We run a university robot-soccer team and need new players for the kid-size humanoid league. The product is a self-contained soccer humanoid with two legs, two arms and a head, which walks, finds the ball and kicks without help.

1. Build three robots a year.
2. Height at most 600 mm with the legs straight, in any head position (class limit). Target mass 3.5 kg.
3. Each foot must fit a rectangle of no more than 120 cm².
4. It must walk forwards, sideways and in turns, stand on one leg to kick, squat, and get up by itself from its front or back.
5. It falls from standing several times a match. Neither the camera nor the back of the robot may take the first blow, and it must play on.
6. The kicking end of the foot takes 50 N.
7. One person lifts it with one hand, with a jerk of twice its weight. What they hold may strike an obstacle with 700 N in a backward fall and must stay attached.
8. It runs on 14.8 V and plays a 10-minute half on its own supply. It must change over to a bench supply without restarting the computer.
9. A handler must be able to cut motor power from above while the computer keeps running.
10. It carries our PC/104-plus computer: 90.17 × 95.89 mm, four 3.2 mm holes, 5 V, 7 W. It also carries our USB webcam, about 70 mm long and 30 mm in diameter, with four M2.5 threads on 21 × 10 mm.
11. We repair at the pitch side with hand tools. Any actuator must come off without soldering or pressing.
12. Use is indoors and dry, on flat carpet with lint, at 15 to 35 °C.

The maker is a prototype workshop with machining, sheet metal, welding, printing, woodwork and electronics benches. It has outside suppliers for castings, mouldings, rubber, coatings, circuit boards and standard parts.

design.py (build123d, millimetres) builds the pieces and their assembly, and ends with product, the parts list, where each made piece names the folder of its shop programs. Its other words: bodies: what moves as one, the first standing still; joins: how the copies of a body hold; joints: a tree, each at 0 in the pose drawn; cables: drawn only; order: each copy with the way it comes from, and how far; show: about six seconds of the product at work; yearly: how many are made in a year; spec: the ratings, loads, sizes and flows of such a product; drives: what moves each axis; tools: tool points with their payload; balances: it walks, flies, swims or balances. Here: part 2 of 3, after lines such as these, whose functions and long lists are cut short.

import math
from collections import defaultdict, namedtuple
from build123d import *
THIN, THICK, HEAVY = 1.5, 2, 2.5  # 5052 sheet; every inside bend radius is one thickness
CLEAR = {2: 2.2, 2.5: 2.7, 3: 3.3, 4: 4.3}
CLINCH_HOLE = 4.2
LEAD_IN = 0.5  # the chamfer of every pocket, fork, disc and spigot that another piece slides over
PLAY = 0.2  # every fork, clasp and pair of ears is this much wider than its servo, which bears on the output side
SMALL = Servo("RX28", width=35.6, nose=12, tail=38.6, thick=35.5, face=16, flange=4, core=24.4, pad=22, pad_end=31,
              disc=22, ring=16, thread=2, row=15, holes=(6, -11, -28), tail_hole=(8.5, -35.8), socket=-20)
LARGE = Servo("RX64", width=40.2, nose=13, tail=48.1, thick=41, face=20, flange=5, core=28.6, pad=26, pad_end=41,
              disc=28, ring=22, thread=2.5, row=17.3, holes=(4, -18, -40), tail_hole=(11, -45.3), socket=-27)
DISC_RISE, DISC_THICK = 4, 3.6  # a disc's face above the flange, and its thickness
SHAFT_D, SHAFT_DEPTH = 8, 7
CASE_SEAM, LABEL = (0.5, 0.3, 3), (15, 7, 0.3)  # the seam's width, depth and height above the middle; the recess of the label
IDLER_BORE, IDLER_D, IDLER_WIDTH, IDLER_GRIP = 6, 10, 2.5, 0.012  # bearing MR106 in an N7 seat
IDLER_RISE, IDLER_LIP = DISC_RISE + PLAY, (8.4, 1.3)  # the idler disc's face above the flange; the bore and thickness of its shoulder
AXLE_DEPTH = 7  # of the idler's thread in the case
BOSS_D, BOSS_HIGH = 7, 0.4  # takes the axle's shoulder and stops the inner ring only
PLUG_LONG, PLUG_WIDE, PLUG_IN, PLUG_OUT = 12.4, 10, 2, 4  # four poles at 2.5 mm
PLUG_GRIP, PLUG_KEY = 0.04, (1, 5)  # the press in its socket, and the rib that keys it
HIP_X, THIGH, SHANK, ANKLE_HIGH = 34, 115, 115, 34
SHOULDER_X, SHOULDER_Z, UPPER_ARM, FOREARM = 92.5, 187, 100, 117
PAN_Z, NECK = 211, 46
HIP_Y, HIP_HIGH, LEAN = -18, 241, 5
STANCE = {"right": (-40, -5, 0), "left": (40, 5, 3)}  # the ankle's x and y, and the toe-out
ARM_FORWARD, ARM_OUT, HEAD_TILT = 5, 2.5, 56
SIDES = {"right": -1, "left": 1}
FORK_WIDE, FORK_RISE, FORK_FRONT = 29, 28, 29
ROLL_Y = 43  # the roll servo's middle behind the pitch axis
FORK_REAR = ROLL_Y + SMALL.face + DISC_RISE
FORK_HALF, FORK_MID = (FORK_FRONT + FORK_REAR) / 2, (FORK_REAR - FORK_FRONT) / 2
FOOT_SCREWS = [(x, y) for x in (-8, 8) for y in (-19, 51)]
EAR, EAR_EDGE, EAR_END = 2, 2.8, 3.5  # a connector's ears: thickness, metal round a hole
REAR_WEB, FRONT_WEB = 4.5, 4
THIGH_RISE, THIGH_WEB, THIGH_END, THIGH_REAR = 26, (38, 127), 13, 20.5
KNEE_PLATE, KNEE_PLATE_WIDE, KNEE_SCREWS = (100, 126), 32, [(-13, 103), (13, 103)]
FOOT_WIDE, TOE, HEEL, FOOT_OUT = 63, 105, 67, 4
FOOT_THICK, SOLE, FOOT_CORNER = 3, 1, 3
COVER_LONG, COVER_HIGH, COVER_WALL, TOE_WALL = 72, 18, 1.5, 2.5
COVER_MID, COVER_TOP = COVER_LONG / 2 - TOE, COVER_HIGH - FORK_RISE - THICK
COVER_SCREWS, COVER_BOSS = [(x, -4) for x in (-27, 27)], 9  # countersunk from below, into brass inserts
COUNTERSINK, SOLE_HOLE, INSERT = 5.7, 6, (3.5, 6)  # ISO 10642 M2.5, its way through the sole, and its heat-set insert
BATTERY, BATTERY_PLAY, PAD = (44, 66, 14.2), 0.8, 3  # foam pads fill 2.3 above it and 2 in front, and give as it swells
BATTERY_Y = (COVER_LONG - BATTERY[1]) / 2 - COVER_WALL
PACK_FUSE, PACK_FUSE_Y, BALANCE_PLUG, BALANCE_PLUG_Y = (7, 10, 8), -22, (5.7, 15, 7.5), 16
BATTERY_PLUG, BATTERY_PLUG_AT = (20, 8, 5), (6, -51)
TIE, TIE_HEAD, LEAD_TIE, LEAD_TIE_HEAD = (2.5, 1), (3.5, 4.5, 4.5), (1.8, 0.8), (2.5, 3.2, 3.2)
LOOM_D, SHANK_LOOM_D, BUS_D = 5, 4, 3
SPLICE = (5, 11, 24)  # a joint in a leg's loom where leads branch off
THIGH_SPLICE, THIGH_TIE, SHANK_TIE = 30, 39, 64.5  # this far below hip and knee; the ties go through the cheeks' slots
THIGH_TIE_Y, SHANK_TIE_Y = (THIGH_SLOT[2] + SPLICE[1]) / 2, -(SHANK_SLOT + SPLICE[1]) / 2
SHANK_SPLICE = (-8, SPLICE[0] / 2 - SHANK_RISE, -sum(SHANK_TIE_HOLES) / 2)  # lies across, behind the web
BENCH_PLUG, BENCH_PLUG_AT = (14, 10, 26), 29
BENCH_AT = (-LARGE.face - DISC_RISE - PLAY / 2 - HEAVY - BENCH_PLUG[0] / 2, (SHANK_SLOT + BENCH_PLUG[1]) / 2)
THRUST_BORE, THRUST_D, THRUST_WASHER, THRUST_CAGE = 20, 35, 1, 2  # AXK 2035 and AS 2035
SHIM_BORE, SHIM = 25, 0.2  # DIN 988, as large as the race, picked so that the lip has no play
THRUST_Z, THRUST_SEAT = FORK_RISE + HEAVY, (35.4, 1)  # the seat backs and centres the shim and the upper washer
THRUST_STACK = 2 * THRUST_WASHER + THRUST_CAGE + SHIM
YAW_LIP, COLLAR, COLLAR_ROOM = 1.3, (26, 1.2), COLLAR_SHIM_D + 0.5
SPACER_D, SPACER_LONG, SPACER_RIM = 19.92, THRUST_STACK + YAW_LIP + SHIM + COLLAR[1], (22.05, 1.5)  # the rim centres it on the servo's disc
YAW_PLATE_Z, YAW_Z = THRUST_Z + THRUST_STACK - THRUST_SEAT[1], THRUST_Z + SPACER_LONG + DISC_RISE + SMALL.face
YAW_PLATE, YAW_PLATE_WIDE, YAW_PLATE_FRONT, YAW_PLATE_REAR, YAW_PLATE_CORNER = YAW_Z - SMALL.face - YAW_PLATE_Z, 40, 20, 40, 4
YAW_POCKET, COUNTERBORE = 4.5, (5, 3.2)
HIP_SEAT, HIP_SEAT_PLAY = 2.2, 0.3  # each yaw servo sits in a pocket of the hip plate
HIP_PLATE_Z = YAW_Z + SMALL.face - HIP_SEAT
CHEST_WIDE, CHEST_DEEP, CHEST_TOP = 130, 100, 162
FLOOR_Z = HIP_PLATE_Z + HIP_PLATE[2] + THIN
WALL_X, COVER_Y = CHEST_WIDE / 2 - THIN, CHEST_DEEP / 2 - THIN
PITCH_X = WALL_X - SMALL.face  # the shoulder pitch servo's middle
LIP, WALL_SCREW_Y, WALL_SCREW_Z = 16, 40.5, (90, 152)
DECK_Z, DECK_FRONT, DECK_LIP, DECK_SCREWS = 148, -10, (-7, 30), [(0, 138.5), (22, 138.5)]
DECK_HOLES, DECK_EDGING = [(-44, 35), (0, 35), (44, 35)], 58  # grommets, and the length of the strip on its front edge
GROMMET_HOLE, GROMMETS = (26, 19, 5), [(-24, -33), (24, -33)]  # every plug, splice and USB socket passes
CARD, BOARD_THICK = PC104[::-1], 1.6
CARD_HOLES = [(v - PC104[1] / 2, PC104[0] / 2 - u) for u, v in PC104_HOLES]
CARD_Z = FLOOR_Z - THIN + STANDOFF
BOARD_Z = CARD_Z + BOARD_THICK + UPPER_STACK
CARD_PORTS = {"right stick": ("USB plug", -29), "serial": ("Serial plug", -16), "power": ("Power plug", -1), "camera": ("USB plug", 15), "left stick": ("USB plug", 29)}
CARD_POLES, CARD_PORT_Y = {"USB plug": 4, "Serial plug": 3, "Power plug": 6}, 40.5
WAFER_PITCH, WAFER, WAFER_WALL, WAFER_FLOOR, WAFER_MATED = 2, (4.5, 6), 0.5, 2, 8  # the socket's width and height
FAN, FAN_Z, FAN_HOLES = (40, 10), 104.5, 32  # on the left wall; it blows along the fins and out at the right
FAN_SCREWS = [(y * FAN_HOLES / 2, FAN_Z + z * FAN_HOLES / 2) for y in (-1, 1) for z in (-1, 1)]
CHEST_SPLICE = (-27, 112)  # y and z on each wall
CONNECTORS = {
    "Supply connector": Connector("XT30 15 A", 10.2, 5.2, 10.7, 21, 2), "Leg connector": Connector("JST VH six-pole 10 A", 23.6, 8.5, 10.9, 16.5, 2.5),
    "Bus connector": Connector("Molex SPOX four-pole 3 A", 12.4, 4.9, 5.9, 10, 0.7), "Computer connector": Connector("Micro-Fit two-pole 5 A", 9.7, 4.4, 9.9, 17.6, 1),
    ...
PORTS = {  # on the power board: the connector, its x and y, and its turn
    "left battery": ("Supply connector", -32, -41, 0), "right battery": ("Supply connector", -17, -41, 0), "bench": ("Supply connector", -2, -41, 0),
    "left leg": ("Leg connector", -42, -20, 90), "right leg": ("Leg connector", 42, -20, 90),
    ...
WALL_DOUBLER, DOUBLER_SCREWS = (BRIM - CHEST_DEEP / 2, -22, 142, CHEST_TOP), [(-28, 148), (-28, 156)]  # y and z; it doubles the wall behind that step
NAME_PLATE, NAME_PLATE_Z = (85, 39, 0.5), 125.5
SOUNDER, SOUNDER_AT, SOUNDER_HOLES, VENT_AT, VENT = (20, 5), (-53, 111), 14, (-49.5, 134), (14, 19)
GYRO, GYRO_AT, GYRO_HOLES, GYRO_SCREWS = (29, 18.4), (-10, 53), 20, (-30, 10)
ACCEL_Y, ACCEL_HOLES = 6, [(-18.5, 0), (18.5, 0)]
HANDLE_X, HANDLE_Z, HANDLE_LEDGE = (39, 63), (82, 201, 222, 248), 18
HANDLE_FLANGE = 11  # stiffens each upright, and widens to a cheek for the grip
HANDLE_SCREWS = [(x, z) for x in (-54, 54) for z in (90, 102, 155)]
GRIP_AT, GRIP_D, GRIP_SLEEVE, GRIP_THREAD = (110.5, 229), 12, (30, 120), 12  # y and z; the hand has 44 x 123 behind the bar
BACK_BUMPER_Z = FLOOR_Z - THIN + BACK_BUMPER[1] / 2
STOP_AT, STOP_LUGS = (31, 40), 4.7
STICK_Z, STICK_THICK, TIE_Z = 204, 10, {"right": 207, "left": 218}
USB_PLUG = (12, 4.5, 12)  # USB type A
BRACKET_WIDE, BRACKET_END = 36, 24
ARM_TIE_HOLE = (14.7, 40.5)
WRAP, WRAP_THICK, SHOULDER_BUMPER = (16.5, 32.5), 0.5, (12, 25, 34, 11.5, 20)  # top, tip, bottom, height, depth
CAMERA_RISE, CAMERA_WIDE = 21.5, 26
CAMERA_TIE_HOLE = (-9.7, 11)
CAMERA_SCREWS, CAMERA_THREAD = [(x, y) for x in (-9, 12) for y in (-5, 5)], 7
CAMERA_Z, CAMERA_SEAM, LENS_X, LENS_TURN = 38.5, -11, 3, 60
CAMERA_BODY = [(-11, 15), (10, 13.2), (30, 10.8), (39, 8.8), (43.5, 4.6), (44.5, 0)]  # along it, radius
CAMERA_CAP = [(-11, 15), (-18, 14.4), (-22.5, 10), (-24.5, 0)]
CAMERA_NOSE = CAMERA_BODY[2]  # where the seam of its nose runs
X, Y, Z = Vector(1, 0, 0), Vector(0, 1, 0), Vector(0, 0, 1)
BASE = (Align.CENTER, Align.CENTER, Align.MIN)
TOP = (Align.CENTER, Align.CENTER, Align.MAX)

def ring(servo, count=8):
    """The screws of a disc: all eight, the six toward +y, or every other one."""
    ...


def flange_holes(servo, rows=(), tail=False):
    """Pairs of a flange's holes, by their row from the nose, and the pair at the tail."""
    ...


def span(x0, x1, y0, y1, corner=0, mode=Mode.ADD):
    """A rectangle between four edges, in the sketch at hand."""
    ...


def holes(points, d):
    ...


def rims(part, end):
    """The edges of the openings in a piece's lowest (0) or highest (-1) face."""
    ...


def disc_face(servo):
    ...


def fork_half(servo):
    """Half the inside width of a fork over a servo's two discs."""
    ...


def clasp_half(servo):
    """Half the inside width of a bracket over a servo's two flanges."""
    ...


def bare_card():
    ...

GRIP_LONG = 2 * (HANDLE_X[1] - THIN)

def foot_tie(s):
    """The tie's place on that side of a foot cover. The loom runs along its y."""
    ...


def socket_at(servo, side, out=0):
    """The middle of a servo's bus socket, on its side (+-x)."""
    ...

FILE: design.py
def servo_case(servo):
    core_tail = servo.tail - 6
    with BuildPart() as case:
        with BuildSketch(Plane.XY.offset(servo.face)) as flange:
            span(-servo.width / 2, servo.width / 2, -servo.tail, servo.nose)
            chamfer(flange.vertices(), 4.5)
        extrude(amount=-servo.flange)
        chamfer(case.edges().group_by(Axis.Z)[-1], LEAD_IN)
        with Locations(*[(x, y, servo.face) for x, y in flange_holes(servo, (0, 1, 2), tail=True)]):
            Hole(2.5 / 2)
        with BuildSketch(Plane.XY.offset(servo.face)) as pad:
            span(-servo.pad / 2, servo.pad / 2, -servo.pad_end, -servo.disc / 2 - 1.5, 3)
        extrude(amount=servo.thick / 2 - servo.face)
        with BuildSketch() as core:
            span(-servo.core / 2, servo.core / 2, -core_tail, servo.nose, 1.5)
        extrude(amount=servo.face - servo.flange)
        mirror(about=Plane.XY)
        with BuildSketch(Plane.XY.offset(CASE_SEAM[2])):
            add(core.sketch)
            offset(amount=-CASE_SEAM[1], mode=Mode.SUBTRACT)
        extrude(amount=CASE_SEAM[0], mode=Mode.SUBTRACT)
        with Locations((0, LABEL[1] - servo.pad_end, servo.thick / 2)):
            Box(*LABEL, align=TOP, mode=Mode.SUBTRACT)
        with Locations((0, 0, servo.face)):
            Cylinder(SHAFT_D / 2 + 0.03, SHAFT_DEPTH + 0.2, align=TOP, mode=Mode.SUBTRACT)
        with BuildSketch(Plane.XY.offset(-servo.face)):
            Circle(IDLER_D / 2 + 1)
            Circle(BOSS_D / 2, mode=Mode.SUBTRACT)
        extrude(amount=BOSS_HIGH, mode=Mode.SUBTRACT)
        with Locations((0, 0, -servo.face)):
            Cylinder(3 / 2, AXLE_DEPTH, align=BASE, mode=Mode.SUBTRACT)
        with Locations(*[socket_at(servo, s) for s in (-1, 1)]):
            Box(2 * PLUG_IN, PLUG_LONG, PLUG_WIDE, mode=Mode.SUBTRACT)
            with Locations((0, (PLUG_LONG + PLUG_KEY[0]) / 2, 0)):
                Box(2 * PLUG_IN, PLUG_KEY[0] + 0.2, PLUG_KEY[1] + 0.2, mode=Mode.SUBTRACT)
    return case.part


def servo_output(servo):
    with BuildPart() as output:
        with BuildSketch(Plane.XY.offset(disc_face(servo))):
            Circle(servo.disc / 2)
        extrude(amount=-DISC_THICK)
        chamfer(output.edges().sort_by(Axis.Z)[-1], LEAD_IN)
        with Locations(*ring(servo)):
            Hole(servo.thread / 2)
        with Locations((0, 0, disc_face(servo))):
            Cylinder(SHAFT_D / 2, DISC_RISE + SHAFT_DEPTH, align=TOP)
            Hole(3 / 2, 9.5)
    return output.part


def idler_disc(servo):
    """Its bearing is pressed in from behind, up to the shoulder."""
    with BuildPart() as disc:
        with BuildSketch():
            Circle(servo.disc / 2)
            Circle(IDLER_LIP[0] / 2, mode=Mode.SUBTRACT)
        extrude(amount=-DISC_THICK)
        with Locations((0, 0, -IDLER_LIP[1])):
            Cylinder((IDLER_D - IDLER_GRIP) / 2, DISC_THICK, align=TOP, mode=Mode.SUBTRACT)
        chamfer(disc.edges().group_by(Axis.Z)[0] + disc.edges().group_by(Axis.Z)[-1].sort_by(SortBy.RADIUS)[-1:], LEAD_IN)
        with Locations(*ring(servo)):
            Hole(servo.thread / 2)
    return disc.part


def tube(outer, inner, long):
    with BuildPart() as ring_:
        Cylinder(outer / 2, long, align=BASE)
        Hole(inner / 2)
    return ring_.part


INNER_RING_D = 7.2


def make_outer_ring():
    with BuildPart() as outer:
        add(tube(IDLER_D, 8.8, IDLER_WIDTH))
        with Locations((0, 0, 0.3)):
            add(tube(IDLER_D, INNER_RING_D + 0.1, IDLER_WIDTH - 0.6))
    return outer.part


def make_bus_plug():
    with BuildPart() as plug:
        with Locations((0, 0, -PLUG_IN)):
            Box(PLUG_WIDE + PLUG_GRIP, PLUG_LONG + PLUG_GRIP, PLUG_IN + PLUG_OUT, align=BASE)
        chamfer(plug.edges().group_by(Axis.Z)[0], LEAD_IN)
        with Locations((0, PLUG_LONG / 2, LEAD_IN - PLUG_IN)):
            Box(PLUG_KEY[1], 2 * PLUG_KEY[0], PLUG_IN, align=BASE)
        with Locations((0, 0, PLUG_OUT)), GridLocations(0, 2.5, 1, 4):
            Box(3, 1.6, 1, mode=Mode.SUBTRACT)
    return plug.part


def camera_shell(rows):
    with BuildSketch(Plane.XZ) as half:
        with BuildLine():
            (x0, r0), (x1, _) = rows[0], rows[-1]
            Spline([(x, CAMERA_Z + r) for x, r in rows], tangents=[(rows[1][0] - x0, rows[1][1] - r0), (0, -1)])
            Polyline((x1, CAMERA_Z), (x0, CAMERA_Z), (x0, CAMERA_Z + r0))
        make_face()
    return half.sketch


CAMERA_AXIS = Axis((0, 0, CAMERA_Z), X)
LENS = Pos(LENS_X, 0, CAMERA_Z) * Rot(LENS_TURN, 0, 0)
LENS_OUT = 16
CAMERA_PLUG, CAMERA_PLUG_AT, CAMERA_LEAD_AT = (10, 16, 12), (28, -14, 29), (25, -12)


def make_webcam():
    with BuildPart() as camera:
        revolve(camera_shell(CAMERA_BODY), CAMERA_AXIS)
        with BuildSketch(Plane.XZ):
            with Locations((CAMERA_NOSE[0], CAMERA_Z + CAMERA_NOSE[1])):
                Rectangle(CASE_SEAM[0], 4 * CASE_SEAM[1])
        revolve(axis=CAMERA_AXIS, mode=Mode.SUBTRACT)
        with BuildSketch(Plane.XY.offset(CAMERA_RISE + THICK)):
            span(CAMERA_SEAM - 2, 19, -9, 9, 2)
        extrude(amount=CAMERA_THREAD + 2)
        with Locations((CAMERA_SEAM, 0, CAMERA_Z)):  # room for the end cap
            Cylinder(CAMERA_BODY[0][1], 5, rotation=(0, -90, 0), align=BASE, mode=Mode.SUBTRACT)
        with Locations(LENS):
            Cylinder(8, LENS_OUT, align=BASE)
        with Locations(LENS * Pos(0, 0, LENS_OUT)):
            Cylinder(5, 2, align=TOP, mode=Mode.SUBTRACT)
        with Locations(CAMERA_PLUG_AT):
            Box(*CAMERA_PLUG)
        with Locations(*[(x, y, CAMERA_RISE + THICK) for x, y in CAMERA_SCREWS]):
            Cylinder(2.5 / 2, CAMERA_THREAD, align=BASE, mode=Mode.SUBTRACT)
    return camera.part


def make_webcam_cap():
    with BuildPart() as cap:
        revolve(camera_shell(CAMERA_CAP), CAMERA_AXIS)
        chamfer(cap.faces().filter_by(GeomType.PLANE).edges(), LEAD_IN)  # its seam with the body
    return cap.part


def make_webcam_lens():
    with BuildPart() as lens:
        Cylinder(5, 1.6, align=BASE)
        fillet(lens.edges().group_by(Axis.Z)[-1], 1)
    return lens.part


def wafer_plug(piece):
    """The length and width of a plug on the computer card."""
    return (CARD_POLES[piece] + 0.5) * WAFER_PITCH, WAFER[0] - 2 * WAFER_WALL


def card_plug(piece):
    """A rib on its front keys it."""
    (long, wide), high = wafer_plug(piece), WAFER_MATED - WAFER_FLOOR
    with BuildPart() as plug:
        Box(long + PLUG_GRIP, wide + PLUG_GRIP, high, align=BASE)
        chamfer(plug.edges().group_by(Axis.Z)[0], LEAD_IN)
        with Locations((0, -wide / 2, LEAD_IN)):
            Box(PLUG_KEY[0], 2 * WAFER_WALL, high - LEAD_IN, align=BASE)
    return plug.part


def board_connector(piece):
    kind = CONNECTORS[piece]
    with BuildPart() as pair:
        Box(kind.long, kind.wide, kind.socket, align=BASE)
        with BuildSketch():
            RectangleRounded(kind.long - 0.6, kind.wide - 0.6, 0.5)
        extrude(amount=kind.mated)
    return pair.part


def make_computer_card():
    """PC/104-plus processor card with its bus connectors, memory, wafer sockets and card socket."""
    with BuildPart() as card:
        add(bare_card())
        for x, y, size in ((-41, 0, (10, 68, 11)), (-21, 0, (24, 70, 5)), (43.5, 0, (5, 56, 8.5)), (4, -41, (62, 5, 8.5)), (16, 0, (30, 30, 2))):
            with Locations((x, y, BOARD_THICK)):
                Box(*size, align=BASE)
        for piece, x in CARD_PORTS.values():
            long, wide = wafer_plug(piece)
            with Locations((x, CARD_PORT_Y, BOARD_THICK)):
                Box(long + 2 * WAFER_WALL, *WAFER, align=BASE)
            with Locations((x, CARD_PORT_Y, BOARD_THICK + WAFER_FLOOR)):
                Box(long, wide, WAFER[1], align=BASE, mode=Mode.SUBTRACT)
                with Locations((0, -wide / 2, 0)):
                    Box(PLUG_KEY[0] + 0.2, wide, WAFER[1], align=BASE, mode=Mode.SUBTRACT)
        with Locations((0, 16, 0)):
            Box(48, 30, 5, align=TOP)
        with Locations((0, 25, -1)):
            Box(42.8, 36.4, 3.3, align=TOP, mode=Mode.SUBTRACT)  # CompactFlash type I
    return card.part


def make_heat_sink():
    with BuildPart() as sink:
        Box(46, 52, 9.5, align=BASE)
        with Locations((0, 0, 2)), GridLocations(0, 4, 1, 12):
            Box(46, 2.6, 8, align=BASE, mode=Mode.SUBTRACT)
    return sink.part


def block(wide, deep, high, corner):
    with BuildPart() as body:
        with BuildSketch():
            RectangleRounded(wide, deep, corner)
        extrude(amount=high)
    return body.part


def make_fan():
    size, thick = FAN
    with BuildPart() as fan:
        with BuildSketch():
            RectangleRounded(size, size, 3)
            Circle(size / 2 - 1, mode=Mode.SUBTRACT)
            holes([(y, z - FAN_Z) for y, z in FAN_SCREWS], CLEAR[3])
        extrude(amount=thick)
        Cylinder(10, thick - 1, align=BASE)
        with PolarLocations(15, 4, start_angle=45):
            Box(12, 2, 1.5, align=BASE)
        with Locations((0, 0, thick / 2 + 0.5)), PolarLocations(13.5, 7):
            Box(8.5, 7, 0.8, rotation=(40, 0, 0))
    return fan.part


def make_gyro():
    size, thick = GYRO
    with BuildPart() as gyro:
        add(block(size, size, 12, 2))
        with BuildSketch(Plane.XY.offset(6)):  # the seam of its lid
            RectangleRounded(size, size, 2)
            offset(amount=-CASE_SEAM[1], mode=Mode.SUBTRACT)
        extrude(amount=CASE_SEAM[0], mode=Mode.SUBTRACT)
        with BuildSketch(Plane.XY.offset(12)):
            RectangleRounded(21, 21, 3, rotation=45)
        extrude(amount=thick - 12)
        with GridLocations(GYRO_HOLES, 0, 2, 1):
            Cylinder(2.5 / 2, 5, align=BASE, mode=Mode.SUBTRACT)
    return gyro.part


ACCEL_FLANGE, ACCEL_BODY = 2.5, (25.4, 19)


def make_accelerometer():
    with BuildPart() as sensor:
        with BuildSketch() as flange:
            Polygon((-24, -4), (-12.7, -12.7), (12.7, -12.7), (24, -4), (24, 4), (12.7, 12.7), (-12.7, 12.7), (-24, 4), align=None)
            fillet(flange.vertices(), 3)
            holes(ACCEL_HOLES, CLEAR[3])
        extrude(amount=ACCEL_FLANGE)
        add(block(ACCEL_BODY[0], ACCEL_BODY[0] - 1, ACCEL_BODY[1], 2))
        with Locations((0, 0, ACCEL_BODY[1])):  # the recess of its label
            Box(20, 19, LABEL[2], align=TOP, mode=Mode.SUBTRACT)
    return sensor.part


def make_sounder():
    with BuildPart() as sounder:
        add(block(SOUNDER[0], SOUNDER[0], SOUNDER[1], 1))
        with Locations((0, 0, SOUNDER[1])):
            Hole(1.5, 3)
            with GridLocations(SOUNDER_HOLES, SOUNDER_HOLES, 2, 2):
                Hole(0.8, 2)
    return sounder.part


STICK_WIDE = HANDLE_X[1] - HANDLE_X[0]


def stick_seam(z):
    """The seam of a stick's cap, across its front and back."""
    with Locations(*[(0, s * STICK_THICK / 2, z) for s in (-1, 1)]):
        Box(STICK_WIDE, 2 * CASE_SEAM[1], CASE_SEAM[0], mode=Mode.SUBTRACT)


def make_storage_stick():
    half = STICK_WIDE / 2
    with BuildPart() as stick:
        with BuildSketch(Plane.XZ) as face:
            Polygon((-half, 0), (half, 0), (half, 53), (4 - half, 53), (4 - half, 35), (-half, 29), align=None)
            fillet(face.vertices().filter_by_position(Axis.Y, 20, 60), 1.5)
        extrude(amount=STICK_THICK / 2, both=True)
        with Locations((0, -STICK_THICK / 2, 14)):  # the recess of its label
            Box(13, 0.8, 17, mode=Mode.SUBTRACT)
        stick_seam(37)
        Box(*USB_PLUG, align=TOP)
    return stick.part


def make_wireless_adapter():
    with BuildPart() as stick:
        with BuildSketch(Plane.XZ) as face:
            span(-STICK_WIDE / 2, STICK_WIDE / 2, 0, 49)
            fillet(face.vertices().group_by(Axis.Y)[-1], 7)
        extrude(amount=STICK_THICK / 2, both=True)
        with Locations((0, -STICK_THICK / 2, 37)):  # lamp window
            Box(20, 1, 8, mode=Mode.SUBTRACT)
        with Locations((0, -STICK_THICK / 2, 8)):  # thumb grip
            Box(14, 1, 7, mode=Mode.SUBTRACT)
        with Locations(*[(0, -STICK_THICK / 2, z) for z in (29, 37)]):  # lamps
            Cylinder(1, 2.4, rotation=(90, 0, 0), mode=Mode.SUBTRACT)
        stick_seam(43)
        Box(*USB_PLUG, align=TOP)
    return stick.part


USB_SOCKET = 22


def make_usb_socket():
    """The end of a USB extension lead."""
    with BuildPart() as socket:
        with Locations((0, 0, -USB_SOCKET)):
            add(block(STICK_WIDE - 2, STICK_THICK - 1, USB_SOCKET, 2))
        Box(USB_PLUG[0] - PLUG_GRIP, USB_PLUG[1] - PLUG_GRIP, USB_PLUG[2], align=TOP, mode=Mode.SUBTRACT)
        chamfer(rims(socket, -1), LEAD_IN)
    return socket.part


def band(wide, deep, high, thick, head=None):
    """A tie or a wrap of tape round a bundle of this section."""
    with BuildPart() as loop:
        with BuildSketch():
            RectangleRounded(wide + 2 * thick, deep + 2 * thick, thick)
            Rectangle(wide, deep, mode=Mode.SUBTRACT)
        extrude(amount=high / 2, both=True)
        if head:
            with Locations((wide / 2 + thick + head[0] / 2 - 0.25, 0, 0)):
                Box(*head)
    return loop.part


def lead_tie(thick, leads=1):
    """Through a spare hole, round the edge of a flange this thick and round the leads on it."""
    return band(thick + leads * BUS_D, BUS_D, *LEAD_TIE, LEAD_TIE_HEAD)


def make_splice():
    with BuildPart() as splice:
        with BuildSketch():
            RectangleRounded(*SPLICE[:2], 1.5)
        extrude(amount=SPLICE[2] / 2, both=True)
    return splice.part


def make_stick_tie():
    """Round a stick, its upright and the upright's flange."""
    half, front, rear = STICK_WIDE / 2, -STICK_THICK / 2, STICK_THICK / 2
    with BuildSketch() as bundle:
        Polygon((-half, front), (half, front), (half, rear + HANDLE_FLANGE), (half - THIN, rear + HANDLE_FLANGE), (-half, rear + THIN), align=None)
    with BuildPart() as tie:
        with BuildSketch():
            offset(bundle.sketch, TIE[1])
            add(bundle.sketch, mode=Mode.SUBTRACT)
        extrude(amount=TIE[0] / 2, both=True)
        with Locations((half + TIE[1] + 1.5, 0, 0)):
            Box(*TIE_HEAD)
    return tie.part


def make_stop_switch():
    """Miniature toggle; z = 0 is the shoulder that bears under the panel."""
    with BuildPart() as switch:
        Box(13, 8, 10, align=TOP)
        Cylinder(3, 6.5, align=BASE)
        with Locations((0, 0, 6.5)):
            Cone(1.1, 1.6, 7, align=BASE)
        with Locations((0, 0, -10)), GridLocations(STOP_LUGS, 0, 2, 1):
            Box(0.8, 2, 4, align=TOP)
    return switch.part


def make_grommet():
    """Edging strip, laid round an opening."""
    wide, long, corner = GROMMET_HOLE
    with BuildPart() as grommet:
        with BuildSketch(Plane.XY.offset(-1.2)):
            RectangleRounded(wide + 2, long + 2, corner + 1)
            RectangleRounded(wide - 2, long - 2, corner - 1, mode=Mode.SUBTRACT)
        extrude(amount=THIN + 2.4)
        with BuildSketch():
            RectangleRounded(wide + 4, long + 4, corner + 2)
            RectangleRounded(wide, long, corner, mode=Mode.SUBTRACT)
        extrude(amount=THIN, mode=Mode.SUBTRACT)
    return grommet.part


def make_deck_edging():
    """The grommets' strip, laid along a straight edge."""
    with BuildPart() as strip:
        with BuildSketch(Plane.YZ):
            span(-1, 2, -1.2, THIN + 1.2, 0.8)
            span(0, 3, 0, THIN, mode=Mode.SUBTRACT)
        extrude(amount=DECK_EDGING / 2, both=True)
    return strip.part


def make_bench_plug():
    with BuildPart() as plug:
        Box(*BENCH_PLUG)
        with Locations((0, 0, BENCH_PLUG[2] / 2), (0, 0, -BENCH_PLUG[2] / 2)), GridLocations(6.2, 0, 2, 1):
            Cylinder(2, 3, mode=Mode.SUBTRACT)
    return plug.part


# ================================================================ fasteners
# Every screw into metal gets medium thread locker; the idler axles and camera screws in plastic get a plastics-safe grade.
def pan_screw(long):
    """ISO 7045 M2."""
    with BuildPart() as screw:
        with BuildSketch(Plane.XZ):
            Polygon((0, -long), (0.76, -long), (1, 0.24 - long), (1, 0), (2, 0), (2, 0.72), (1.2, 1.6), (0, 1.6), align=None)
        revolve(axis=Axis.Z)
        with BuildSketch(Plane.XY.offset(1.6)):
            Rectangle(2, 0.5)
            Rectangle(0.5, 2)
        extrude(amount=-0.9, mode=Mode.SUBTRACT)
    return screw.part


def button_screw(d, long):
    """ISO 7380."""
    head, high, key = {2.5: (4.7, 1.4, 1.5), 3: (5.7, 1.65, 2), 4: (7.6, 2.2, 2.5)}[d]
    with BuildPart() as screw:
        with BuildSketch(Plane.XZ):
            Polygon((0, -long), (d / 2 - 0.3, -long), (d / 2, 0.3 - long), (d / 2, 0), (head / 2, 0), (head / 2, 0.3 * high), (0.23 * head, high), (0, high), align=None)
        revolve(axis=Axis.Z)
        with BuildSketch(Plane.XY.offset(high)):
            RegularPolygon(key / 2, 6, major_radius=False)
        extrude(amount=-0.6 * high, mode=Mode.SUBTRACT)
    return screw.part


def make_cover_screw():
    """ISO 10642 M2.5 x 8."""
    with BuildPart() as screw:
        with BuildSketch(Plane.XZ):
            Polygon((0, -8), (1, -8), (1.25, -7.75), (1.25, -1.55), (2.8, 0), (0, 0), align=None)
        revolve(axis=Axis.Z)
        with BuildSketch():
            RegularPolygon(1.5 / 2, 6, major_radius=False)
        extrude(amount=-1, mode=Mode.SUBTRACT)
    return screw.part


def make_insert():
    with BuildPart() as insert:
        Cylinder(INSERT[0] / 2, INSERT[1], align=TOP)
        Hole(2.5 / 2)
    return insert.part


def nut(d, flats, high):
    with BuildPart() as body:
        with BuildSketch():
            RegularPolygon(flats / 2, 6, major_radius=False)
            Circle(d / 2, mode=Mode.SUBTRACT)
        extrude(amount=high)
    return body.part


def make_clinch_nut():
    with BuildPart() as body:
        Cylinder(6.3 / 2, 1.5, align=BASE)
        Cylinder(CLINCH_HOLE / 2, 0.9, align=TOP)
        Hole(3 / 2)
    return body.part


def standoff(long):
    """Hexagon spacer, M3 male and female."""
    with BuildPart() as body:
        with BuildSketch():
            RegularPolygon(5 / 2, 6, major_radius=False)
        extrude(amount=long)
        Cylinder(3 / 2, 6, align=TOP)
        with Locations((0, 0, long)):
            Hole(3 / 2, 7)
    return body.part


# ================================================================ the skeleton
Link = namedtuple("Link", "name parent frame rest joint")
Drive = namedtuple("Drive", "servo name on turns case out play")
PLACES, BODIES, DRIVEN, TIED = defaultdict(list), defaultdict(list), {}, {}
JOINTS, JOINS, DRIVES, ORDER = [], [], [], []


def point(frame, *at):
    return (frame * Pos(*at)).position


def heading(frame, way):
    return point(frame, *way) - frame.position


def seat(origin, z, y):
    """A place by its origin and two of its axes."""
    return Location(Plane(origin, x_dir=y.cross(z), z_dir=z))


def link(name, joint, parent, origin, axis, angle, limits):
    """A link on its hinge. angle and limits count from the straight stance."""
    rest = parent.frame * Pos(*origin)
    JOINTS.append({"name": joint, "type": "hinge", "on": parent.name, "moves": name, "at": rest.position,
                   "axis": heading(rest, axis), "range": [round(v - angle, 1) for v in limits]})
    return Link(name, parent.name, rest * Location((0, 0, 0), tuple(axis), angle), rest, joint)


def leg_links(side):
    """The angles follow from where the foot stands.

    Each range is the joint's own. The controller keeps the legs apart, and folds a knee past 115 degrees only together with its hip and ankle.
    """
    s, (x, y, toe_out) = SIDES[side], STANCE[side]
    fork = link(f"{side} hip fork", f"{side} hip yaw", trunk, (s * HIP_X, 0, 0), Z * s, toe_out, (-45, 45))
    reach = point(fork.frame.inverse(), x, y, ANKLE_HIGH)
    fold, swing = math.degrees(math.acos(reach.length / (THIGH + SHANK))), math.degrees(math.asin(reach.Y / reach.length))
    hip = link(f"{side} hip block", f"{side} hip roll", fork, (0, 0, 0), Y * -s, math.degrees(math.atan2(s * reach.X, -reach.Z)), (-15, 45))
    thigh = link(f"{side} thigh", f"{side} hip pitch", hip, (0, 0, 0), -X, fold - swing, (-30, 100))
    shank = link(f"{side} shank", f"{side} knee", thigh, (0, 0, -THIGH), X, 2 * fold, (0, 130))
    up = heading(shank.frame.inverse(), Z)
    ankle = link(f"{side} ankle block", f"{side} ankle pitch", shank, (0, 0, -SHANK), -X, math.degrees(math.atan2(up.Y, up.Z)), (-60, 60))
    foot = link(f"{side} foot", f"{side} ankle roll", ankle, (0, 0, 0), Y * s, s * math.degrees(math.asin(up.X)), (-30, 30))
    return fork, hip, thigh, shank, ankle, foot


def arm_links(side):
    s = SIDES[side]
    shoulder = link(f"{side} shoulder", f"{side} shoulder pitch", trunk, (s * SHOULDER_X, 0, SHOULDER_Z), -X, ARM_FORWARD, (-140, 140))
    upper = link(f"{side} upper arm", f"{side} shoulder roll", shoulder, (0, 0, 0), Y * -s, ARM_OUT, (0, 100))
    return shoulder, upper, link(f"{side} forearm", f"{side} elbow", upper, (0, 0, -UPPER_ARM), -X, 0, (0, 130))


TRUNK = Pos(0, HIP_Y, HIP_HIGH) * Rot(LEAN, 0, 0)
trunk = Link("trunk", None, TRUNK, TRUNK, None)
BODIES["trunk"] = []
LEGS = {side: leg_links(side) for side in SIDES}
ARMS = {side: arm_links(side) for side in SIDES}
PAN_TO_TILT = disc_face(SMALL) + NECK
neck = link("neck", "neck pan", trunk, (0, 0, PAN_Z + PAN_TO_TILT), Z, 0, (-90, 90))
head = link("head", "neck tilt", neck, (0, 0, 0), X, HEAD_TILT, (90 - LENS_TURN - 20, 90 - LENS_TURN + 70))


# ================================================================ putting it together
def copy(piece, on, place):
    PLACES[piece].append(place)
    name = f"{piece}-{len(PLACES[piece])}"
    BODIES[on.name].append(name)
    return name


def step(steps, copies, way=None, travel=30, **how):
    steps.append({"put": list(copies), **({"from": way, "travel": travel} if way else {}), **how})


def fit(steps, piece, on, place=Location(), way=None, travel=30, **how):
    """Puts one copy on a link; place and way are in the link's frame."""
    name = copy(piece, on, on.frame * place)
    step(steps, [name], way and heading(on.frame, way), travel, **how)
    return name


def screws(steps, piece, on, face, points, travel=14):
    """Puts a copy at each of the points of a face, whose z points out of the work."""
    names = [copy(piece, on, face * Pos(x, y, 0)) for x, y in points]
    step(steps, names, heading(face, Z), travel)
    return names


def aside(name):
    """The steps of a group that is built on the bench."""
    return {"group": name, "steps": []}


def bring(steps, group, on, way, travel):
    steps.append(group)
    step(steps, ["@" + group["group"]], heading(on.frame, way), travel)


def flip(place, side, high):
    """The face at that height on a servo's disc side (1) or idler side (-1)."""
    return place * Rot(0, 90 - 90 * side, 0) * Pos(0, 0, high)


RATINGS = {"RX28": (1.1, 3.4, 400), "RX64": (1.7, 5.1, 320)}  # lasting torque (a third of stall), stall torque and idle speed at 14.8 V


def servo(steps, kind, on, turns, origin, disc, tail, way=None, travel=60, *, socket):
    """A servo with its case on one link and its output on the next. origin counts from their joint; with none, it is clasped in the joint's middle."""
    play = PLAY * (origin is None)
    child, place = turns if turns.parent == on.name else on, seat(origin or disc * play / 2, disc, -tail)
    case, out = (child.rest, child.frame) if child is turns else (child.frame, child.rest)
    pair = [copy(f"{kind.name} case", on, case * place), copy(f"{kind.name} output", turns, out * place)]
    drive = DRIVEN[child.joint] = Drive(kind, pair[0], on, turns, case * place, out * place, play)
    step(steps, pair, way and heading(on.frame, way), travel)
    rated, peak, speed = RATINGS[kind.name]
    DRIVES.append({"joint": child.joint, "by": pair, "rated": rated, "peak": peak, "speed": speed, "brake": False})
    plug, = screws(steps, "Bus plug", on, drive.case * seat(socket_at(kind, socket), X * socket, Y), [(0, 0)], 8)
    JOINS.append([plug, pair[0], "press"])  # held by its contacts and friction lock
    return drive


def flange_screws(steps, piece, drive, sheet, points, sides=(-1, 1)):
    for side in sides:
        screws(steps, piece, drive.on, flip(drive.case, side, drive.servo.face + drive.play * (side < 0) + sheet), points)


def idler(steps, drive, beyond=0):
    """Bearing, disc and axle opposite a servo's output: on its case, or so far beyond it on a connector.

    The bearing is pressed into the disc on the bench, by its outer ring. The axle then screws them on, before any fork comes.
    """
    face, group = flip(drive.out, -1, drive.servo.face + IDLER_RISE + beyond), aside(f"{drive.turns.name} idler on {drive.on.name}")
    disc = copy(f"{drive.servo.name} idler disc", drive.turns, face)
    step(group["steps"], [disc])
    rings = [copy(f"Idler {which} ring", body, face * Pos(0, 0, -IDLER_LIP[1] - IDLER_WIDTH)) for which, body in (("inner", drive.on), ("outer", drive.turns))]
    step(group["steps"], rings, heading(face, -Z), 6)
    JOINS.append([rings[1], disc, "press"])
    screws(group["steps"], "Idler axle", drive.on, face * Pos(0, 0, -IDLER_RISE), [(0, 0)])
    steps.append(group)
    step(steps, ["@" + group["group"]], heading(face, Z), 10)


def cheek_screws(steps, piece, drive, sheet, toward=None, beyond=0):
    """Both cheeks of a fork: eight screws each, or the six toward its web."""
    centre_screw(steps, drive)
    for side in (1, -1):
        face = flip(drive.out, side, disc_face(drive.servo) + (PLAY + beyond) * (side < 0))
        if toward:
            face = seat(face.position, heading(face, Z), heading(drive.turns.frame, toward))
        screws(steps, piece, drive.turns, face * Pos(0, 0, sheet), ring(drive.servo, 6 if toward else 8))


def tie(steps, piece, on, place, *held):
    name = fit(steps, piece, on, place, in_place="tied")
    JOINS.extend([name, other, "tie"] for other in held)


def hold_lead(steps, names, piece, on, holder, hole, edge, off, thick):
    """Ties leads to a flange, one on the other. hole: a spare hole, on the face where they lie; edge: the way to the flange's rim; off: the way out of that face."""
    foot = Vector(hole) + edge * (LEAD_TIE[1] + BUS_D) / 2
    tie(steps, piece, on, seat(foot + off * (len(names) * BUS_D - thick) / 2, off.cross(edge), edge), holder)
    for k, name in enumerate(names):
        TIED[name] = on, foot + off * (k + 0.5) * BUS_D


def hold_on_servo(steps, drive, side, hole, names=None):
    """Takes the pull and the bending off a plug: its lead is tied inside the servo's output flange (1) or idler flange (-1)."""
    kind, (x, y), place = drive.servo, hole, drive.on.frame.inverse() * drive.case
    edge, names = -Y if y == kind.tail_hole[1] else X * math.copysign(1, x), names or [(drive.name, side)]
    piece = "Ankle lead tie" if kind is LARGE else "Shoulder lead tie" if len(names) > 1 else "Lead tie"
    hold_lead(steps, names, piece, drive.on, drive.name, point(place, x, y, side * (kind.face - kind.flange)), heading(place, edge), heading(place, Z * -side), kind.flange)


def facing(drive, way):
    """Which side of a servo (+-x) looks that way on its link."""
    return round(heading(drive.case, X).dot(heading(drive.on.frame, way)))


def centre_screw(steps, drive):
    screws(steps, "Screw M3x8", drive.turns, flip(drive.out, 1, disc_face(drive.servo)), [(0, 0)])


def disc_screws(steps, piece, drive, sheet):
    """A web that lies on an output disc."""
    screws(steps, piece, drive.turns, flip(drive.out, 1, disc_face(drive.servo) + sheet), ring(drive.servo))


def wall(s, x):
    """An upright face of the trunk at x that looks toward s; its points are (s * y, z)."""
    return TRUNK * seat((x, 0, 0), X * s, Z)


def clinch(steps, sheet, face, points):
    JOINS.extend([name, sheet, "press"] for name in screws(steps, "Clinch nut", trunk, face, points, 4))


def lid(steps, piece, points, way, extra):
    """A cover or the deck, with clinch nuts in its lips, screwed between the chest's walls."""
    group = aside(piece.lower())
    sheet = fit(group["steps"], piece, trunk)
    for s in (-1, 1):
        clinch(group["steps"], sheet, wall(-s, s * (WALL_X - THIN)), [(-s * y, z) for y, z in points])
    if extra:
        clinch(group["steps"], sheet, *extra)
    bring(steps, group, trunk, way, 60)
    for s in (-1, 1):
        screws(steps, "Screw M3x5", trunk, wall(s, s * (WALL_X + THIN)), [(s * y, z) for y, z in points])
    return sheet


SPLICE_BUNDLE = THICK + SPLICE[0] + LOOM_D  # sheet, splice and the battery's loom on top of it

def build_pelvis(steps):
    frame = fit(steps, "Chest frame", trunk)
    studs = [copy("Standoff", trunk, TRUNK * Pos(x, y, FLOOR_Z - THIN)) for x, y in CARD_HOLES]
    step(steps, studs, heading(TRUNK, -Z), 20)
    JOINS.extend([stud, frame, "press"] for stud in studs)
    fit(steps, "Fan", trunk, seat((WALL_X, 0, FAN_Z), -X, Z), -X)
    screws(steps, "Screw M3x16", trunk, wall(1, WALL_X + THIN), FAN_SCREWS, 20)
    screws(steps, "Nut M3", trunk, wall(-1, WALL_X - FAN[1]), FAN_SCREWS)
    for at in GROMMETS:
        fit(steps, "Grommet", trunk, Pos(*at, FLOOR_Z - THIN), Z, 10)
    fit(steps, "Hip plate", trunk, Pos(0, 0, HIP_PLATE_Z), -Z)
    for side, s in SIDES.items():
        group = aside(f"{side} yaw drive")
        yaw = servo(group["steps"], SMALL, trunk, LEGS[side][0], (0, 0, YAW_Z), -Z, Y, socket=-s)
        centre_screw(group["steps"], yaw)
        fit(group["steps"], "Yaw spacer", LEGS[side][0], Pos(0, 0, THRUST_Z), -Z, 15)
        fit(group["steps"], "Collar shim", trunk, Pos(s * HIP_X, 0, THRUST_Z + THRUST_STACK + YAW_LIP), -Z, 15)
        fit(group["steps"], "Yaw bearing plate", trunk, Pos(s * HIP_X, 0, YAW_PLATE_Z), -Z)  # the spacer centres it as its screws are tightened
        flange_screws(group["steps"], "Screw M2.5x8", yaw, YAW_PLATE - COUNTERBORE[1], flange_holes(SMALL, (1, 2), tail=True), (1,))
        bring(steps, group, trunk, -Z, 30)
        flange_screws(steps, "Screw M2.5x8", yaw, FLOOR_Z - HIP_PLATE_Z - HIP_SEAT, flange_holes(SMALL, (0, 2)), (-1,))
    group, (y, z) = aside("gyro"), GYRO_AT
    fit(group["steps"], "Gyro bracket", trunk)
    fit(group["steps"], "Rate gyro", trunk, seat((-GYRO[1] / 2, y, z), X, Z), X)
    screws(group["steps"], "Screw M2.5x5", trunk, wall(-1, -GYRO[1] / 2 - THIN), [(s * GYRO_HOLES / 2 - y, z) for s in (-1, 1)])
    bring(steps, group, trunk, -Z, 50)
    screws(steps, "Screw M3x6", trunk, TRUNK * seat((0, 0, HIP_PLATE_Z - THIN), -Z, Y), [(0, at) for at in GYRO_SCREWS])


def build_electronics(steps):
    group = aside("computer")
    step(group["steps"], [copy("Computer card", trunk, TRUNK * Pos(0, 0, CARD_Z)), copy("Heat sink", trunk, TRUNK * Pos(16, 0, CARD_Z + BOARD_THICK + 2))])
    JOINS.append(["Heat sink-1", "Computer card-1", "glue"])  # thermal adhesive
    JOINS.append([fit(group["steps"], "Storage card", trunk, Pos(0, 25, CARD_Z - 4.3), Y, 40), "Computer card-1", "press"])  # held by its contacts
    for piece, x in CARD_PORTS.values():
        JOINS.append([fit(group["steps"], piece, trunk, Pos(x, CARD_PORT_Y, CARD_Z + BOARD_THICK + WAFER_FLOOR), Z, 10), "Computer card-1", "press"])
    bring(steps, group, trunk, Z, 100)
    screws(steps, "Upper standoff", trunk, TRUNK * Pos(0, 0, CARD_Z + BOARD_THICK), CARD_HOLES, 100)
    group = aside("power board")
    board = fit(group["steps"], "Power board", trunk, Pos(0, 0, BOARD_Z))
    pairs = [copy(piece, trunk, TRUNK * Pos(x, y, BOARD_Z + BOARD_THICK) * Rot(0, 0, turn)) for piece, x, y, turn in PORTS.values()]
    step(group["steps"], pairs, heading(TRUNK, Z), 10)
    JOINS.extend([pair, board, "solder"] for pair in pairs)
    bring(steps, group, trunk, Z, 80)
    screws(steps, "Screw M3x6", trunk, TRUNK * Pos(0, 0, BOARD_Z + BOARD_THICK), CARD_HOLES)
    for s in (-1, 1):
        splice = fit(steps, "Splice", trunk, Pos(s * (WALL_X - SPLICE[0] / 2), *CHEST_SPLICE), Z, 60)
        tie(steps, "Splice tie", trunk, seat((s * (WALL_X + THIN - SPLICE_BUNDLE / 2), *CHEST_SPLICE), Z, Y * -s), splice, "Chest frame-1")
    deck = lid(steps, "Deck", DECK_SCREWS, Z, (TRUNK * seat((0, ACCEL_Y, DECK_Z - THIN), -Z, Y), ACCEL_HOLES))
    JOINS.append([fit(steps, "Deck edging", trunk, Pos(0, DECK_FRONT, DECK_Z - THIN), -Y, 5), deck, "glue"])
    for at in DECK_HOLES:
        fit(steps, "Grommet", trunk, Pos(*at, DECK_Z - THIN), Z, 10)
    fit(steps, "Accelerometer", trunk, Pos(0, ACCEL_Y, DECK_Z), Z, 40)
    screws(steps, "Screw M3x6", trunk, TRUNK * Pos(0, ACCEL_Y, DECK_Z + ACCEL_FLANGE), ACCEL_HOLES)


def build_shoulders(steps):
    """The pan servo bridges the two shoulder servos; the three go into the chest as one."""
    yoke = aside("shoulders")
    pan = servo(yoke["steps"], SMALL, trunk, neck, (0, 0, -PAN_TO_TILT), Z, Y, socket=-1)
    for side, s in SIDES.items():
        group = aside(f"{side} shoulder drive")
        fit(group["steps"], f"{side.title()} shoulder mount", trunk)
        pitch = servo(group["steps"], SMALL, trunk, ARMS[side][0], (s * (PITCH_X - SHOULDER_X), 0, 0), X * s, -Z, X * s, socket=-s)
        flange_screws(group["steps"], "Screw M2.5x5", pitch, THIN, flange_holes(SMALL, (1, 2)), (-1,))
        bring(yoke["steps"], group, trunk, X * s, 30)
        flange_screws(yoke["steps"], "Screw M2.5x5", pan, THIN, [(s * SMALL.row, y) for y in SMALL.holes], (-1,))
    bring(steps, yoke, trunk, Z, 60)
    for side in SIDES:
        pitch = DRIVEN[f"{side} shoulder pitch"]
        flange_screws(steps, "Screw M2.5x5", pitch, THIN, flange_holes(SMALL, (1,), tail=True), (1,))
        hold_on_servo(steps, pitch, 1, (facing(pitch, Y) * SMALL.row, SMALL.holes[0]), [f"{side} roll lead", f"{side} elbow lead"])
    hold_on_servo(steps, pan, 1, (facing(pan, -X) * SMALL.row, SMALL.holes[1]))
    hold_on_servo(steps, pan, 1, (facing(pan, X) * SMALL.row, SMALL.holes[1]), ["camera lead on the trunk"])


def build_covers(steps):
    front, back = -CHEST_DEEP / 2, CHEST_DEEP / 2
    for side, s in SIDES.items():
        group = aside(f"{side} wall doubler")
        doubler = fit(group["steps"], "Wall doubler", trunk, Pos(s * (WALL_X - THIN / 2), 0, 0))
        clinch(group["steps"], doubler, wall(-s, s * (WALL_X - THIN)), [(-s * y, z) for y, z in DOUBLER_SCREWS])
        bring(steps, group, trunk, -Y, 30)
        screws(steps, "Screw M3x5", trunk, wall(s, s * (WALL_X + THIN)), [(s * y, z) for y, z in DOUBLER_SCREWS])
    cover = lid(steps, "Front cover", [(-WALL_SCREW_Y, z) for z in WALL_SCREW_Z], -Y, None)
    JOINS.append([fit(steps, "Chest bumper", trunk, Pos(0, front, CHEST_TOP), -Y), cover, "glue"])
    for piece, (x, z) in (("Name plate", (0, NAME_PLATE_Z)), ("Sounder", SOUNDER_AT)):
        JOINS.append([fit(steps, piece, trunk, seat((x, front, z), -Y, Z), -Y), cover, "glue"])
    cover = lid(steps, "Rear cover", [(WALL_SCREW_Y, z) for z in WALL_SCREW_Z], Y, (TRUNK * seat((0, COVER_Y, 0), -Y, Z), HANDLE_SCREWS))
    group, grip = aside("handle"), aside("grip")
    handle = fit(group["steps"], "Handle", trunk)
    bar = fit(grip["steps"], "Grip bar", trunk, seat((0, *GRIP_AT), X, Z))
    JOINS.append([fit(grip["steps"], "Grip sleeve", trunk, seat((-GRIP_SLEEVE[1] / 2, *GRIP_AT), X, Z), X, GRIP_LONG + 5), bar, "press"])
    bring(group["steps"], grip, trunk, Y, 30)
    for s in (-1, 1):
        screws(group["steps"], "Screw M4x10", trunk, wall(s, s * HANDLE_X[1]), [(s * GRIP_AT[0], GRIP_AT[1])])
    bring(steps, group, trunk, Y, 30)
    screws(steps, "Screw M3x5", trunk, TRUNK * seat((0, back + THIN, 0), Y, Z), HANDLE_SCREWS)
    JOINS.append([fit(steps, "Back bumper", trunk, seat((0, back, BACK_BUMPER_Z), Y, Z), Y), cover, "glue"])
    fit(steps, "Stop switch", trunk, Pos(*STOP_AT, HANDLE_Z[-1] - THIN), -Z, 18)
    fit(steps, "Switch nut", trunk, Pos(*STOP_AT, HANDLE_Z[-1]), Z, 15)
    for (side, s), piece in zip(SIDES.items(), ("Storage stick", "Wireless adapter")):
        x, y = s * sum(HANDLE_X) / 2, back - STICK_THICK / 2
        stick = fit(steps, piece, trunk, Pos(x, y, STICK_Z), Z, 60)
        tie(steps, "Stick tie", trunk, Pos(x, y, TIE_Z[side]) * Rot(0, 90 - 90 * s, 0), stick, handle)
        JOINS.append([stick, fit(steps, "USB socket", trunk, Pos(x, y, STICK_Z), -Z, 14), "press"])  # the socket holds by its springs


FRONT_IDLER = FORK_REAR + FORK_FRONT - 2 * fork_half(SMALL)  # beyond the roll servo's own


def build_block(steps, prefix, kind, on, pitched, rolled, tail, s):
    """The roll and pitch servos of a hip or an ankle, with their connectors and idlers. Each has one plug, on a side that a finger reaches."""
    fit(steps, f"{prefix} rear connector", on, seat((0, 0, 0), Y, -tail))
    roll = servo(steps, SMALL, on, rolled, (0, ROLL_Y, 0), Y, tail, Y, socket=s * round(tail.Z))
    flange_screws(steps, "Screw M2.5x8", roll, REAR_WEB, flange_holes(SMALL, (0,), tail=True), (-1,))
    group = aside(f"{on.name} pitch drive")
    pitch = servo(group["steps"], kind, on, pitched, None, X * s, tail, socket=s * round(tail.Z))
    bring(steps, group, on, -Y, 30)
    fit(steps, f"{prefix} front connector", on, seat((0, 0, 0), -Y, -tail), -Y, 20)
    for side in (-1, 1):
        rear = kind.row * side * facing(pitch, Y)
        points = [(rear, kind.holes[k]) for k in (1, 2)] + [(-rear, kind.holes[k]) for k in (0, 1)]
        flange_screws(steps, "Screw M2.5x6", pitch, EAR, points, (side,))
    idler(steps, pitch)
    idler(steps, roll, FRONT_IDLER)
    rear_tail = (facing(pitch, Y) * kind.tail_hole[0], kind.tail_hole[1])
    hold_on_servo(steps, pitch, -1, rear_tail)
    if kind is LARGE:  # the roll servo's lead comes forward over the pitch servo's tail
        hold_on_servo(steps, pitch, 1, rear_tail)
    else:
        hold_on_servo(steps, roll, 1, (facing(roll, X * s) * SMALL.row, SMALL.holes[0]))
    return roll, pitch


def build_foot(steps, foot, s):
    top = -FORK_RISE - THICK
    toe, beside, middle = Pos(s * FOOT_OUT, COVER_MID, top), BATTERY[0] / 2, BATTERY[2] / 2
    plate = fit(steps, "Foot plate", foot, Pos(s * FOOT_OUT, 0, top - FOOT_THICK))
    JOINS.append([fit(steps, "Sole", foot, Pos(s * FOOT_OUT, 0, -ANKLE_HIGH), -Z), plate, "glue"])
    fit(steps, "Ankle fork", foot, seat((0, FORK_MID, 0), -Z, X), Z)
    screws(steps, "Screw M2.5x5", foot, foot.frame * Pos(0, 0, -FORK_RISE), FOOT_SCREWS)
    pack = (("Battery", (0, BATTERY_Y, 0)), ("Pack fuse", (-s * (beside + PACK_FUSE[0] / 2), PACK_FUSE_Y, 1)),
            ("Balance plug", (s * (beside + BALANCE_PLUG[0] / 2), BALANCE_PLUG_Y, middle - BALANCE_PLUG[2] / 2)))
    step(steps, [copy(piece, foot, foot.frame * toe * Pos(*at)) for piece, at in pack], heading(foot.frame, Z))
    group = aside(f"{foot.name} cover")
    cover = fit(group["steps"], "Foot cover", foot, toe)
    under = foot.frame * toe * Rot(0, 180, 0)
    JOINS.extend([insert, cover, "press"] for insert in screws(group["steps"], "Insert", foot, under, COVER_SCREWS))
    for piece, place in (("Roof pad", Pos(0, BATTERY_Y, COVER_HIGH - COVER_WALL - PAD)), ("Toe pad", seat((0, TOE_WALL - COVER_LONG / 2, middle), Y, Z))):
        JOINS.append([fit(group["steps"], piece, foot, toe * place, -Z, 20), cover, "glue"])
    bring(steps, group, foot, Z, 30)
    screws(steps, "Cover screw", foot, under * Pos(0, 0, FOOT_THICK), COVER_SCREWS)
    return cover


def build_leg(order, side):
    s, (fork, hip, thigh, shank, ankle, foot) = SIDES[side], LEGS[side]
    z = YAW_PLATE_Z + THRUST_SEAT[1]
    for piece, on, thick in (("Shim", trunk, SHIM), ("Thrust washer", trunk, THRUST_WASHER), ("Needle cage", fork, THRUST_CAGE), ("Thrust washer", fork, THRUST_WASHER)):
        screws(order, piece, on, fork.frame * seat((0, 0, z), -Z, Y), [(0, 0)])
        z -= thick
    fit(order, "Hip fork", fork, seat((0, FORK_MID, 0), Z, -X), -Z)
    disc_screws(order, "Screw M2x12", DRIVEN[fork.joint], SPACER_LONG + HEAVY)

    leg = aside(f"{side} leg")
    steps = leg["steps"]
    hip_roll, hip_pitch = build_block(steps, "Hip", SMALL, hip, thigh, fork, -Z, s)
    group = aside(f"{side} thigh")
    clasp = fit(group["steps"], "Thigh", thigh, seat((0, 0, 0), -Y, -Z))
    web = seat((0, -THIGH_RISE - THICK, 0), -Y, -Z)
    fit(group["steps"], "Knee plate", thigh, web, -Y, 10)
    screws(group["steps"], "Screw M2x6", thigh, thigh.frame * web * Pos(0, 0, THIN), KNEE_SCREWS)
    screws(group["steps"], "Nut M2", thigh, thigh.frame * flip(web, -1, THICK), KNEE_SCREWS)
    drive = aside(f"{side} knee drive")
    knee = servo(drive["steps"], LARGE, thigh, shank, None, X * s, Z, socket=s)
    bring(group["steps"], drive, thigh, -Z, 70)
    flange_screws(group["steps"], "Screw M2.5x6", knee, THICK, flange_holes(LARGE, (1, 2), tail=True))
    idler(group["steps"], knee)
    bring(steps, group, thigh, -Z, 70)
    cheek_screws(steps, "Screw M2x5", hip_pitch, THICK)
    group = aside(f"{side} shank")
    channel = fit(group["steps"], "Shank", shank, seat((0, 0, 0), -Y, -Z))
    x, y, z = SHANK_SPLICE
    splice = fit(group["steps"], "Splice", shank, seat((s * x, y, z), X, Z), Y)
    tie(group["steps"], "Loom tie", shank, seat((0, y - HEAVY / 2, z), X, Z), splice, channel)
    bring(steps, group, shank, -Z, 50)
    cheek_screws(steps, "Screw M2.5x6", knee, HEAVY)
    group = aside(f"{side} ankle block")
    ankle_roll, ankle_pitch = build_block(group["steps"], "Ankle", LARGE, ankle, shank, foot, Z, s)
    bring(steps, group, shank, -Z, 80)
    cheek_screws(steps, "Screw M2.5x6", ankle_pitch, HEAVY)
    group = aside(f"{side} foot")
    toe = build_foot(group["steps"], foot, s)
    bring(steps, group, foot, -Z, 60)
    cheek_screws(steps, "Screw M2x5", ankle_roll, THICK, -Z, FRONT_IDLER)
    JOINS.append([fit(steps, "Battery plug", foot, Pos(s * BATTERY_PLUG_AT[0], BATTERY_PLUG_AT[1], COVER_TOP), Z, 10), toe, "glue"])
    bridge = Pos(s * FOOT_OUT, COVER_MID, COVER_TOP) * foot_tie(s)
    tie(steps, "Foot tie", foot, bridge * seat((0, 0, (LOOM_D - COVER_WALL) / 2), -Y, -X), toe)
    TIED[foot.name] = foot, point(bridge, 0, 0, LOOM_D / 2)
    outside = fork_half(SMALL) + THICK
    splice = fit(steps, "Splice", thigh, Pos(s * (outside + SPLICE[0] / 2), THIGH_TIE_Y, -THIGH_SPLICE), X * s)
    tie(steps, "Splice tie", thigh, seat((s * (outside - THICK + SPLICE_BUNDLE / 2), THIGH_TIE_Y, -THIGH_TIE), Z, Y * s), splice, clasp)
    tie(steps, "Loom tie", shank, seat((s * (fork_half(LARGE) + (HEAVY + LOOM_D) / 2), SHANK_TIE_Y, -SHANK_TIE), Z, Y * s), channel)
    if side == "right":
        x, y = BENCH_AT
        plug = fit(steps, "Bench plug", shank, Pos(x, y, -BENCH_PLUG_AT), X * s)
        tie(steps, "Plug tie", shank, Pos(x - s * HEAVY / 2, y, -BENCH_PLUG_AT - 2) * Rot(0, 0, 180), plug, channel)
    bring(order, leg, fork, -Z, 40)
    cheek_screws(order, "Screw M2x6", hip_roll, HEAVY, Z, FRONT_IDLER)


WRAP_FRONT, WRAP_REAR = clasp_half(SMALL) + THICK + THIN + 1.4, clasp_half(SMALL) + THICK + 1.4  # over the screw heads


def build_arm(order, side):
    s, (shoulder, upper, forearm) = SIDES[side], ARMS[side]
    centre_screw(order, DRIVEN[shoulder.joint])
    fit(order, "Shoulder fork", shoulder, seat((0, 0, 0), X * -s, Z), X * s)
    disc_screws(order, "Screw M2x5", DRIVEN[shoulder.joint], THICK)

    arm, tail = aside(f"{side} arm"), flange_holes(SMALL, (2,), tail=True)
    steps = arm["steps"]
    higher = fit(steps, "Arm bracket", upper, seat((0, 0, 0), -Z, X))
    lower = fit(steps, "Arm bracket", upper, Pos(0, 0, -UPPER_ARM), -Z)
    screws(steps, "Screw M2x6", upper, upper.frame * Pos(0, 0, THICK - UPPER_ARM / 2), ring(SMALL, 4))
    screws(steps, "Nut M2", upper, upper.frame * seat((0, 0, -THICK - UPPER_ARM / 2), -Z, Y), [(-x, y) for x, y in ring(SMALL, 4)])
    elbow = servo(steps, SMALL, upper, forearm, None, X * -s, Z, -Z, socket=s)
    flange_screws(steps, "Screw M2.5x6", elbow, THICK, tail)
    roll = servo(steps, SMALL, upper, shoulder, None, -Y, -Z, Z, socket=s)
    cover = fit(steps, "Arm cover", upper, seat((0, -clasp_half(SMALL) - THICK, 0), -Y, Z), -Y)
    flange_screws(steps, "Screw M2.5x8", roll, THICK + THIN, tail, (1,))
    flange_screws(steps, "Screw M2.5x6", roll, THICK, tail, (-1,))
    tape = fit(steps, "Tape wrap", upper, Pos(0, (WRAP_REAR - WRAP_FRONT) / 2, -sum(WRAP) / 2), in_place="wound")
    bumper = fit(steps, "Shoulder bumper", upper, seat((s * (BRACKET_WIDE / 2 + WRAP_THICK), s * SHOULDER_BUMPER[4] / 2, 0), Y * -s, Z), X * s)
    JOINS.extend([[tape, cover, "glue"], [bumper, tape, "glue"]])
    outside, (across, along) = clasp_half(SMALL) + THICK, ARM_TIE_HOLE
    hold_lead(steps, [upper.name], "Arm lead tie", upper, lower, (s * outside, across, along - UPPER_ARM), Y, X * s, THICK)
    hold_lead(steps, [forearm.name], "Arm lead tie", upper, higher, (-s * across, outside, -along), X * -s, Y, THICK)
    idler(steps, elbow)
    idler(steps, roll)
    fit(steps, "Forearm", forearm, seat((0, 0, 0), Y, -Z), -Z, 40)
    cheek_screws(steps, "Screw M2x4", elbow, THIN)
    bring(order, arm, shoulder, X * s, 50)
    cheek_screws(order, "Screw M2x5", roll, THICK, X * -s)


def build_head(steps):
    centre_screw(steps, DRIVEN[neck.joint])
    fit(steps, "Neck bracket", neck, seat((0, 0, 0), -Z, -Y), Z)
    disc_screws(steps, "Screw M2x5", DRIVEN[neck.joint], THICK)
    tilt = servo(steps, SMALL, neck, head, None, -X, -Z, Z, socket=-1)
    flange_screws(steps, "Screw M2.5x6", tilt, THICK, flange_holes(SMALL, (2,), tail=True))
    idler(steps, tilt)
    hold_on_servo(steps, tilt, 1, (facing(tilt, Y) * SMALL.row, SMALL.holes[1]))
    hold_on_servo(steps, tilt, -1, (facing(tilt, Y) * SMALL.row, SMALL.holes[0]), ["camera lead on the neck"])
    group = aside("camera")
    parts = (("Webcam", Location()), ("Webcam cap", Location()), ("Webcam lens", LENS * Pos(0, 0, LENS_OUT - 2)))
    step(group["steps"], [copy(piece, head, head.frame * place) for piece, place in parts])
    fork = fit(group["steps"], "Camera fork", head, way=-Z)
    screws(group["steps"], "Screw M2.5x8", head, head.frame * seat((0, 0, CAMERA_RISE), -Z, -Y), CAMERA_SCREWS)
    bring(steps, group, head, Z, 50)
    cheek_screws(steps, "Screw M2x5", tilt, THICK, Z)
    hold_lead(steps, ["camera lead on the head"], "Camera lead tie", head, fork, (fork_half(SMALL) + THICK, *CAMERA_TIE_HOLE), -Y, X, THICK)


build_pelvis(ORDER)
build_electronics(ORDER)
build_shoulders(ORDER)
build_covers(ORDER)
for which in SIDES:
    build_leg(ORDER, which)
    build_arm(ORDER, which)
build_head(ORDER)

# ================================================================ cables
# Rails
#   14.8 V: two 4S packs in the feet, each with a 15 A fuse of its own, by the outer leg looms (2 x 1.5 mm2) to J1 and J2 of the power
#       board. The bench lead (2 x 1.5 mm2, from a supply limited to 15 A) feeds J3 through the plug at the right knee.
#       Each inlet has an ideal diode: the highest source carries the load, none charges another, and an unplugged one is dead.
#   Servo rail, 14.8 V, 4 A walking and 15 A in a kick: behind the 15 A fuse F1 and two transistors in series.
#       The stop switch on the handle (J13) cuts Q1, and the servo switch SW2 cuts Q2.
#   5 V, 3 A: converter U2, behind the fuse F2 and switched by SW1, for the computer (J9), the fan (J16), the gyro (J11) and the accelerometer (J12).
#   3.3 V, 0.2 A: regulator U3, for the controller and the line drivers.
# Each servo holds its motor driver and its potentiometer, and has no brake. It stalls at 1.9 A (RX-28) or 2.6 A (RX-64), and its plugs bear 3 A.
#   All share one RS-485 pair from the driver U4, with a TVS array (D4, D5) at the sockets on each side of the board.
#   J4, J5: a loom down each leg with the RS-485 pair and two feeds (0.75 mm2, 10 A poles, 7 A fuses). One feeds hip yaw, roll and pitch
#       (5.7 A stalled), the other knee, ankle pitch and ankle roll (7.1 A). At three splices each servo has a lead of its own (4 x 0.34 mm2).
#   Shoulder pitch, shoulder roll and elbow: a socket and a lead each (1.9 A on a 3 A pole), right J6, J17 and J18, left J7, J19 and J20,
#       behind a 7 A fuse for each arm (5.7 A stalled).
#   Neck pan and neck tilt: likewise on J8 and J21, behind a 5 A fuse (3.8 A stalled).
# The computer has its own sockets for 5 V (three poles each way), for RS-232 to J10, and for USB to the webcam and both sticks. The sounder hangs on J14.
# Every lead that crosses a joint is tied on both sides of it, and every free run is at least 10 mm longer than its joints' whole range asks.
CABLES = []
USB_D, SIGNAL_D, WIRE_D = 3, 2, 1.3
LEAD, RED, BROWN = "black rubber", "#a83424 plastic", "#5a3020 plastic"
ABREAST = (SPLICE[1] - BUS_D) / 2  # how far beside a splice's middle its outer leads leave
BATTERY_LANE, BENCH_LANE = (LOOM_D - SPLICE[1]) / 2, (SPLICE[1] - LOOM_D) / 2  # the looms that lie on a splice


def via(on, *points):
    return [(on.name, point(on.frame, *p), None) for p in points]


def end(on, at, way):
    """Where a lead leaves a part, and its way out."""
    return [(on.name, point(on.frame, *at), heading(on.frame, way))]


def plug(joint, side, toward_tail=True):
    """The lead of the plug on that side of a servo (a direction of its link), which runs along the case."""
    drive, along = DRIVEN[joint], -1 if toward_tail else 1
    x, y, z = socket_at(drive.servo, facing(drive, side), PLUG_OUT / 2 + 0.2)
    return [(drive.on.name, point(drive.case, x, y + along * PLUG_LONG / 2, z), heading(drive.case, Y * along))]


def plug_face(joint, side):
    """The same lead where it runs straight out of the plug."""
    drive = DRIVEN[joint]
    return [(drive.on.name, point(drive.case, *socket_at(drive.servo, facing(drive, side), PLUG_OUT)), heading(drive.on.frame, side))]


def tied(joint, side, way):
    """A lead passes that way through its tie on a servo's flange."""
    return end(*TIED[DRIVEN[joint].name, side], way)
